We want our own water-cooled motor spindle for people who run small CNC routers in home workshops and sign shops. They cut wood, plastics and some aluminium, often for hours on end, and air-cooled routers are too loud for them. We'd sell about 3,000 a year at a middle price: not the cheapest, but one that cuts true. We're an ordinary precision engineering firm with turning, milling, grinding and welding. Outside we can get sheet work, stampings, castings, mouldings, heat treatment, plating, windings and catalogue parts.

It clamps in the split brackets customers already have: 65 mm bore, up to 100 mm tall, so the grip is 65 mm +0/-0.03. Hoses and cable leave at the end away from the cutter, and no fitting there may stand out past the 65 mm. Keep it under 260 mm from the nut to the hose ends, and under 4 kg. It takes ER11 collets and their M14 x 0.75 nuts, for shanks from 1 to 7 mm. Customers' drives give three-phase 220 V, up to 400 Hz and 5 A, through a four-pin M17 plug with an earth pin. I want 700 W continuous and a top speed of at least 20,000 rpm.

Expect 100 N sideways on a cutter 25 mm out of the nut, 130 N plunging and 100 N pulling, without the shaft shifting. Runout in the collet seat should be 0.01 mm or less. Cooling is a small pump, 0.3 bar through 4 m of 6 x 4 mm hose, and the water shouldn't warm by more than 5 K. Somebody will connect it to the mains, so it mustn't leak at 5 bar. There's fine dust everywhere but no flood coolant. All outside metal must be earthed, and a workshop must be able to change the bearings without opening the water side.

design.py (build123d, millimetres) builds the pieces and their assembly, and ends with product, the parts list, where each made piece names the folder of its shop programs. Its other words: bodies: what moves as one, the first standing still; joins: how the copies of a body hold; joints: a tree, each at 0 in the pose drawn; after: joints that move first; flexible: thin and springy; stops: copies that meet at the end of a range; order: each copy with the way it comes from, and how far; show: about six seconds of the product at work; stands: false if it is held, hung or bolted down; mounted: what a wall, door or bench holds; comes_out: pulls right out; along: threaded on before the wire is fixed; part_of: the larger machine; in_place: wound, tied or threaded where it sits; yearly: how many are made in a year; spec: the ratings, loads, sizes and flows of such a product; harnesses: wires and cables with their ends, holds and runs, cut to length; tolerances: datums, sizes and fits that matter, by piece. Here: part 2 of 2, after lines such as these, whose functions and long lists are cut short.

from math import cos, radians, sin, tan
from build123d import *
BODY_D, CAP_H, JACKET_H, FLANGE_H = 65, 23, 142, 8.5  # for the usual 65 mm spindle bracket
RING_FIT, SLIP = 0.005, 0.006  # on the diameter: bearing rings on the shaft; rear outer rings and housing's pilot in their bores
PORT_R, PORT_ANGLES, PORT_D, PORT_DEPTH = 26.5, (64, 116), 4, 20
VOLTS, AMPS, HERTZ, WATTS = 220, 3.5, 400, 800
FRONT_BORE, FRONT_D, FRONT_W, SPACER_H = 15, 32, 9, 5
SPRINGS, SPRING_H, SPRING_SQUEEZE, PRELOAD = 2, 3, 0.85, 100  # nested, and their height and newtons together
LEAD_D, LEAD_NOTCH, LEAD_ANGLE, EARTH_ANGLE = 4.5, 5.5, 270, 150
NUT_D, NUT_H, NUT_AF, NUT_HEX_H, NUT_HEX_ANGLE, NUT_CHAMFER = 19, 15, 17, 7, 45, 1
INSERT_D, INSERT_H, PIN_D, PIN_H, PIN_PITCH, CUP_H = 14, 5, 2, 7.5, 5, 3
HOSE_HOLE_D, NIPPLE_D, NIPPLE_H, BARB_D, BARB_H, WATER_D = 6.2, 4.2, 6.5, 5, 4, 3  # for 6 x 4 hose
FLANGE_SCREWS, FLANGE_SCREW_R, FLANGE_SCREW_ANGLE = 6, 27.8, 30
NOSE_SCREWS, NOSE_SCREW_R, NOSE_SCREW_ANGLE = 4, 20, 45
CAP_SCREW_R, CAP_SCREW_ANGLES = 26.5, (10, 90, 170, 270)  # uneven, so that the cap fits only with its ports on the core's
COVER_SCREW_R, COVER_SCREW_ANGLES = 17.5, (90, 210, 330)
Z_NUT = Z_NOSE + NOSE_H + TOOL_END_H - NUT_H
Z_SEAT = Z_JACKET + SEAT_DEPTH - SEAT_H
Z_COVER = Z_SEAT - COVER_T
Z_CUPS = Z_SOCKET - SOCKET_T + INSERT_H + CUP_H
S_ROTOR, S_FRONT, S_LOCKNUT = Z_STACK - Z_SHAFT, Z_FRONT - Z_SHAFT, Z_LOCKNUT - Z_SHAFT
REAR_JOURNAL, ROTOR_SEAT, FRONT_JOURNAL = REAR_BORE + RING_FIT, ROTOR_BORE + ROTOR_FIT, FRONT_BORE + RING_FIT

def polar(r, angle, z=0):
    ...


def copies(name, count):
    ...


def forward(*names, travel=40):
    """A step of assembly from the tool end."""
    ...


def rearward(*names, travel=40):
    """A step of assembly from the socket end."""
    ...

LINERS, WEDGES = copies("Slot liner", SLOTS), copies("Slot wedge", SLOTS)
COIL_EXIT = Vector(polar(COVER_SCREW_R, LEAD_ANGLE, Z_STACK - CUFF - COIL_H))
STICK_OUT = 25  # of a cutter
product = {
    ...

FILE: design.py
    "order": [
        {"put": ["Jacket core-1"]},
        forward("Sleeve-1", travel=150),  # dropped on at 250 C, both standing on a plate; welded and pressure tested
        rearward("Rear seat-1"),  # then the bores at both ends are ground true to the outside
        {"group": "stator", "steps": [
            {"put": ["Stator stack-1"]},
            forward(*LINERS, travel=70),
            forward(*WEDGES, travel=70),  # drawn in with the coils in one stroke, before their heads are formed
            {"put": ["Winding-1"], "in_place": "wound"}]},
        forward("@stator", travel=120),  # into the body at 140 C, its leads drawn ahead through the seat's hole
        {"group": "cage rotor", "steps": [
            {"put": ["Rotor stack-1"]},
            forward("Cage-1")]},  # cast in place
        {"group": "spindle", "steps": [
            {"put": ["Shaft-1"]},
            rearward("@cage rotor", travel=125),  # at 350 C; then ground between centres, and balanced by drilling both end rings
            forward("Front housing-1", travel=70),
            forward("Front bearing inner ring-1", "Front bearing outer ring-1", travel=70),  # the outer rings' thick sides face the spacer
            forward("Inner spacer-1", "Outer spacer-1", travel=60),
            forward("Front bearing inner ring-2", "Front bearing outer ring-2", travel=50),
            forward("Nose cover-1"),
            forward(*copies("Nose screw", NOSE_SCREWS)),
            forward("Front locknut-1")]},
        forward("@spindle", travel=155),
        forward(*copies("Flange screw", FLANGE_SCREWS)),
        *[rearward(spring) for spring in reversed(copies("Wave spring", SPRINGS))],
        rearward("Thrust washer-1"),
        rearward("Rear bearing inner ring-1", "Rear bearing outer ring-1"),  # pressed by the inner ring, the nose propped; thick sides toward the springs
        rearward("Rear bearing inner ring-2", "Rear bearing outer ring-2"),
        rearward("Rear locknut-1"),
        rearward("Rear cover-1"),
        rearward(*copies("Cover screw", len(COVER_SCREW_ANGLES))),
        {"group": "earth screw", "steps": [{"put": ["Earth screw-1"]}, forward("Lock washer-1")]},
        rearward("@earth screw"),
        *[{"group": f"fitting {k}", "steps": [{"put": [f"Hose fitting-{k}"]}, forward(f"Fitting O-ring-{k}")]} for k in (1, 2)],
        {"group": "cap", "steps": [
            {"put": ["Rear cap-1"]},
            rearward("@fitting 1"),
            rearward("@fitting 2"),
            forward(*copies("Port O-ring", 2))]},
        rearward("@cap"),
        rearward(*copies("Cap screw", len(CAP_SCREW_ANGLES))),
        rearward("Socket gasket-1"),
        rearward("Socket shell-1", "Socket insert-1", *copies("Socket pin", 4)),
        rearward(*copies("Socket screw", 4)),
        rearward(*copies("Hose nut", 2)),
        {"group": "chuck", "steps": [
            {"put": ["Collet nut-1"]},
            rearward("Collet-1")]},
        forward("@chuck"),
    ],
    "harnesses": [{
        "name": "Motor leads",
        "after": "@stator",
        "ends": {
            "coil": {"on": "Winding-1", "by": "lead", "at": COIL_EXIT, "out": [0, 0, -1], "pins": {phase: COIL_EXIT + polar(0.9, 120 * k) for k, phase in enumerate("UVW")}},
            "earth": {"on": "Earth screw-1", "by": "ring M3", "at": polar(COVER_SCREW_R, EARTH_ANGLE, Z_COVER), "out": polar(-1, EARTH_ANGLE), "row": [0, 0, -1], "after": "@earth screw"},
            "socket": {"on": "Socket insert-1", "by": "solder", "at": [0, 0, Z_CUPS], "out": [0, 0, 1],
                       "pins": {str(k + 1): polar(PIN_PITCH / 2**0.5, 45 + 90 * k, Z_CUPS) for k in range(4)}},
        },
        "holds": {
            "hole": {"by": "glue", "on": "Rear seat-1", "at": polar(COVER_SCREW_R, LEAD_ANGLE, Z_SEAT + 3), "along": [0, 0, -1]},  # silicone, on the braid
            "braid end": {"at": polar(12, 50, Z_CUPS + 6), "along": polar(1, 140)},
        },
        "runs": [  # the slack for soldering the socket lies coiled in the cap
            {"via": ["coil", 33, "hole", 44, polar(15, 290, Z_CUPS + 9), polar(13, 350, Z_CUPS + 6), "braid end"], "cover": "yellow braid"},
            ["braid end", 26, polar(10, 110, Z_CUPS + 7), polar(3, 130, Z_CUPS + 8), "socket"],
            ["earth", 52, polar(7, 320, Z_CUPS + 12), polar(12, 265, Z_CUPS + 8), polar(13, 215, Z_CUPS + 6), polar(8, 180, Z_CUPS + 7), "socket"],
        ],
        "wires": [
            ["U", "coil.U", "socket.1", "AWG20 PTFE red", AMPS],
            ["V", "coil.V", "socket.2", "AWG20 PTFE white", AMPS],
            ["W", "coil.W", "socket.3", "AWG20 PTFE black", AMPS],
            ["PE", "earth.1", "socket.4", "AWG20 PTFE green-yellow"],
        ],
    }],
    "tolerances": {"Shaft": {"features": [{"at": [FRONT_JOURNAL / 2, 0, S_FRONT + FRONT_W / 2], "size": [-RING_FIT, 0]}]}},  # the front journal sets the preload
    "spec": {
        "size": [BODY_D, BODY_D, Z_NUT + NUT_H],
        "grams": 3500,
        "volts": VOLTS,
        "watts": WATTS,
        "mates": [["Shaft-1", "ER11 chuck"], ["Collet-1", "ER11 collet"], ["Collet nut-1", "ER11 nut"],
                  ["Shaft-1", "shaft seat 7002"], ["Front housing-1", "housing seat 7002"], ["Shaft-1", "shaft seat 7001"], ["Rear seat-1", "housing seat 7001"],
                  ["Sleeve-1", "spindle bracket 65"], ["Socket shell-1", "4-pin circular plug"], *[[fitting, "hose 6 x 4"] for fitting in copies("Hose fitting", 2)]],
        "work": [{"drive": "spin", "by": "motor", "out": "spin", "newtons": 320, "rated": 330}],
        "loads": [
            {"on": "Collet nut-1", "newtons": 110, "way": [1, 0, 0], "at": [0, 0, Z_NUT + NUT_H + STICK_OUT]},  # the rated torque on a 6 mm cutter
            {"on": "Collet nut-1", "newtons": 150, "way": [0, 0, -1], "at": [0, 0, Z_NUT + NUT_H]},
            {"on": "Collet nut-1", "newtons": 110, "way": [0, 0, 1], "at": [0, 0, Z_NUT + NUT_H]},  # the pull of a 45 degree up-cut flute
            {"joint": "spin", "newton_metres": 0.33},
            {"joint": "nut", "newton_metres": 18},
        ],
        "flows": [{"of": "water", "bar": 6, "in": polar(PORT_R, PORT_ANGLES[0], 2), "out": polar(PORT_R, PORT_ANGLES[1], 2), "bore": WATER_D}],  # test pressure; the pump gives 0.3
    },
    "show": [
        {"move": {"nut": 6 * 360}, "seconds": 1.2},
        {"move": {"nut": 0}, "seconds": 1.2},
        {"move": {"spin": 6 * 360}, "seconds": 3.6, "steady": True},
    ],
}
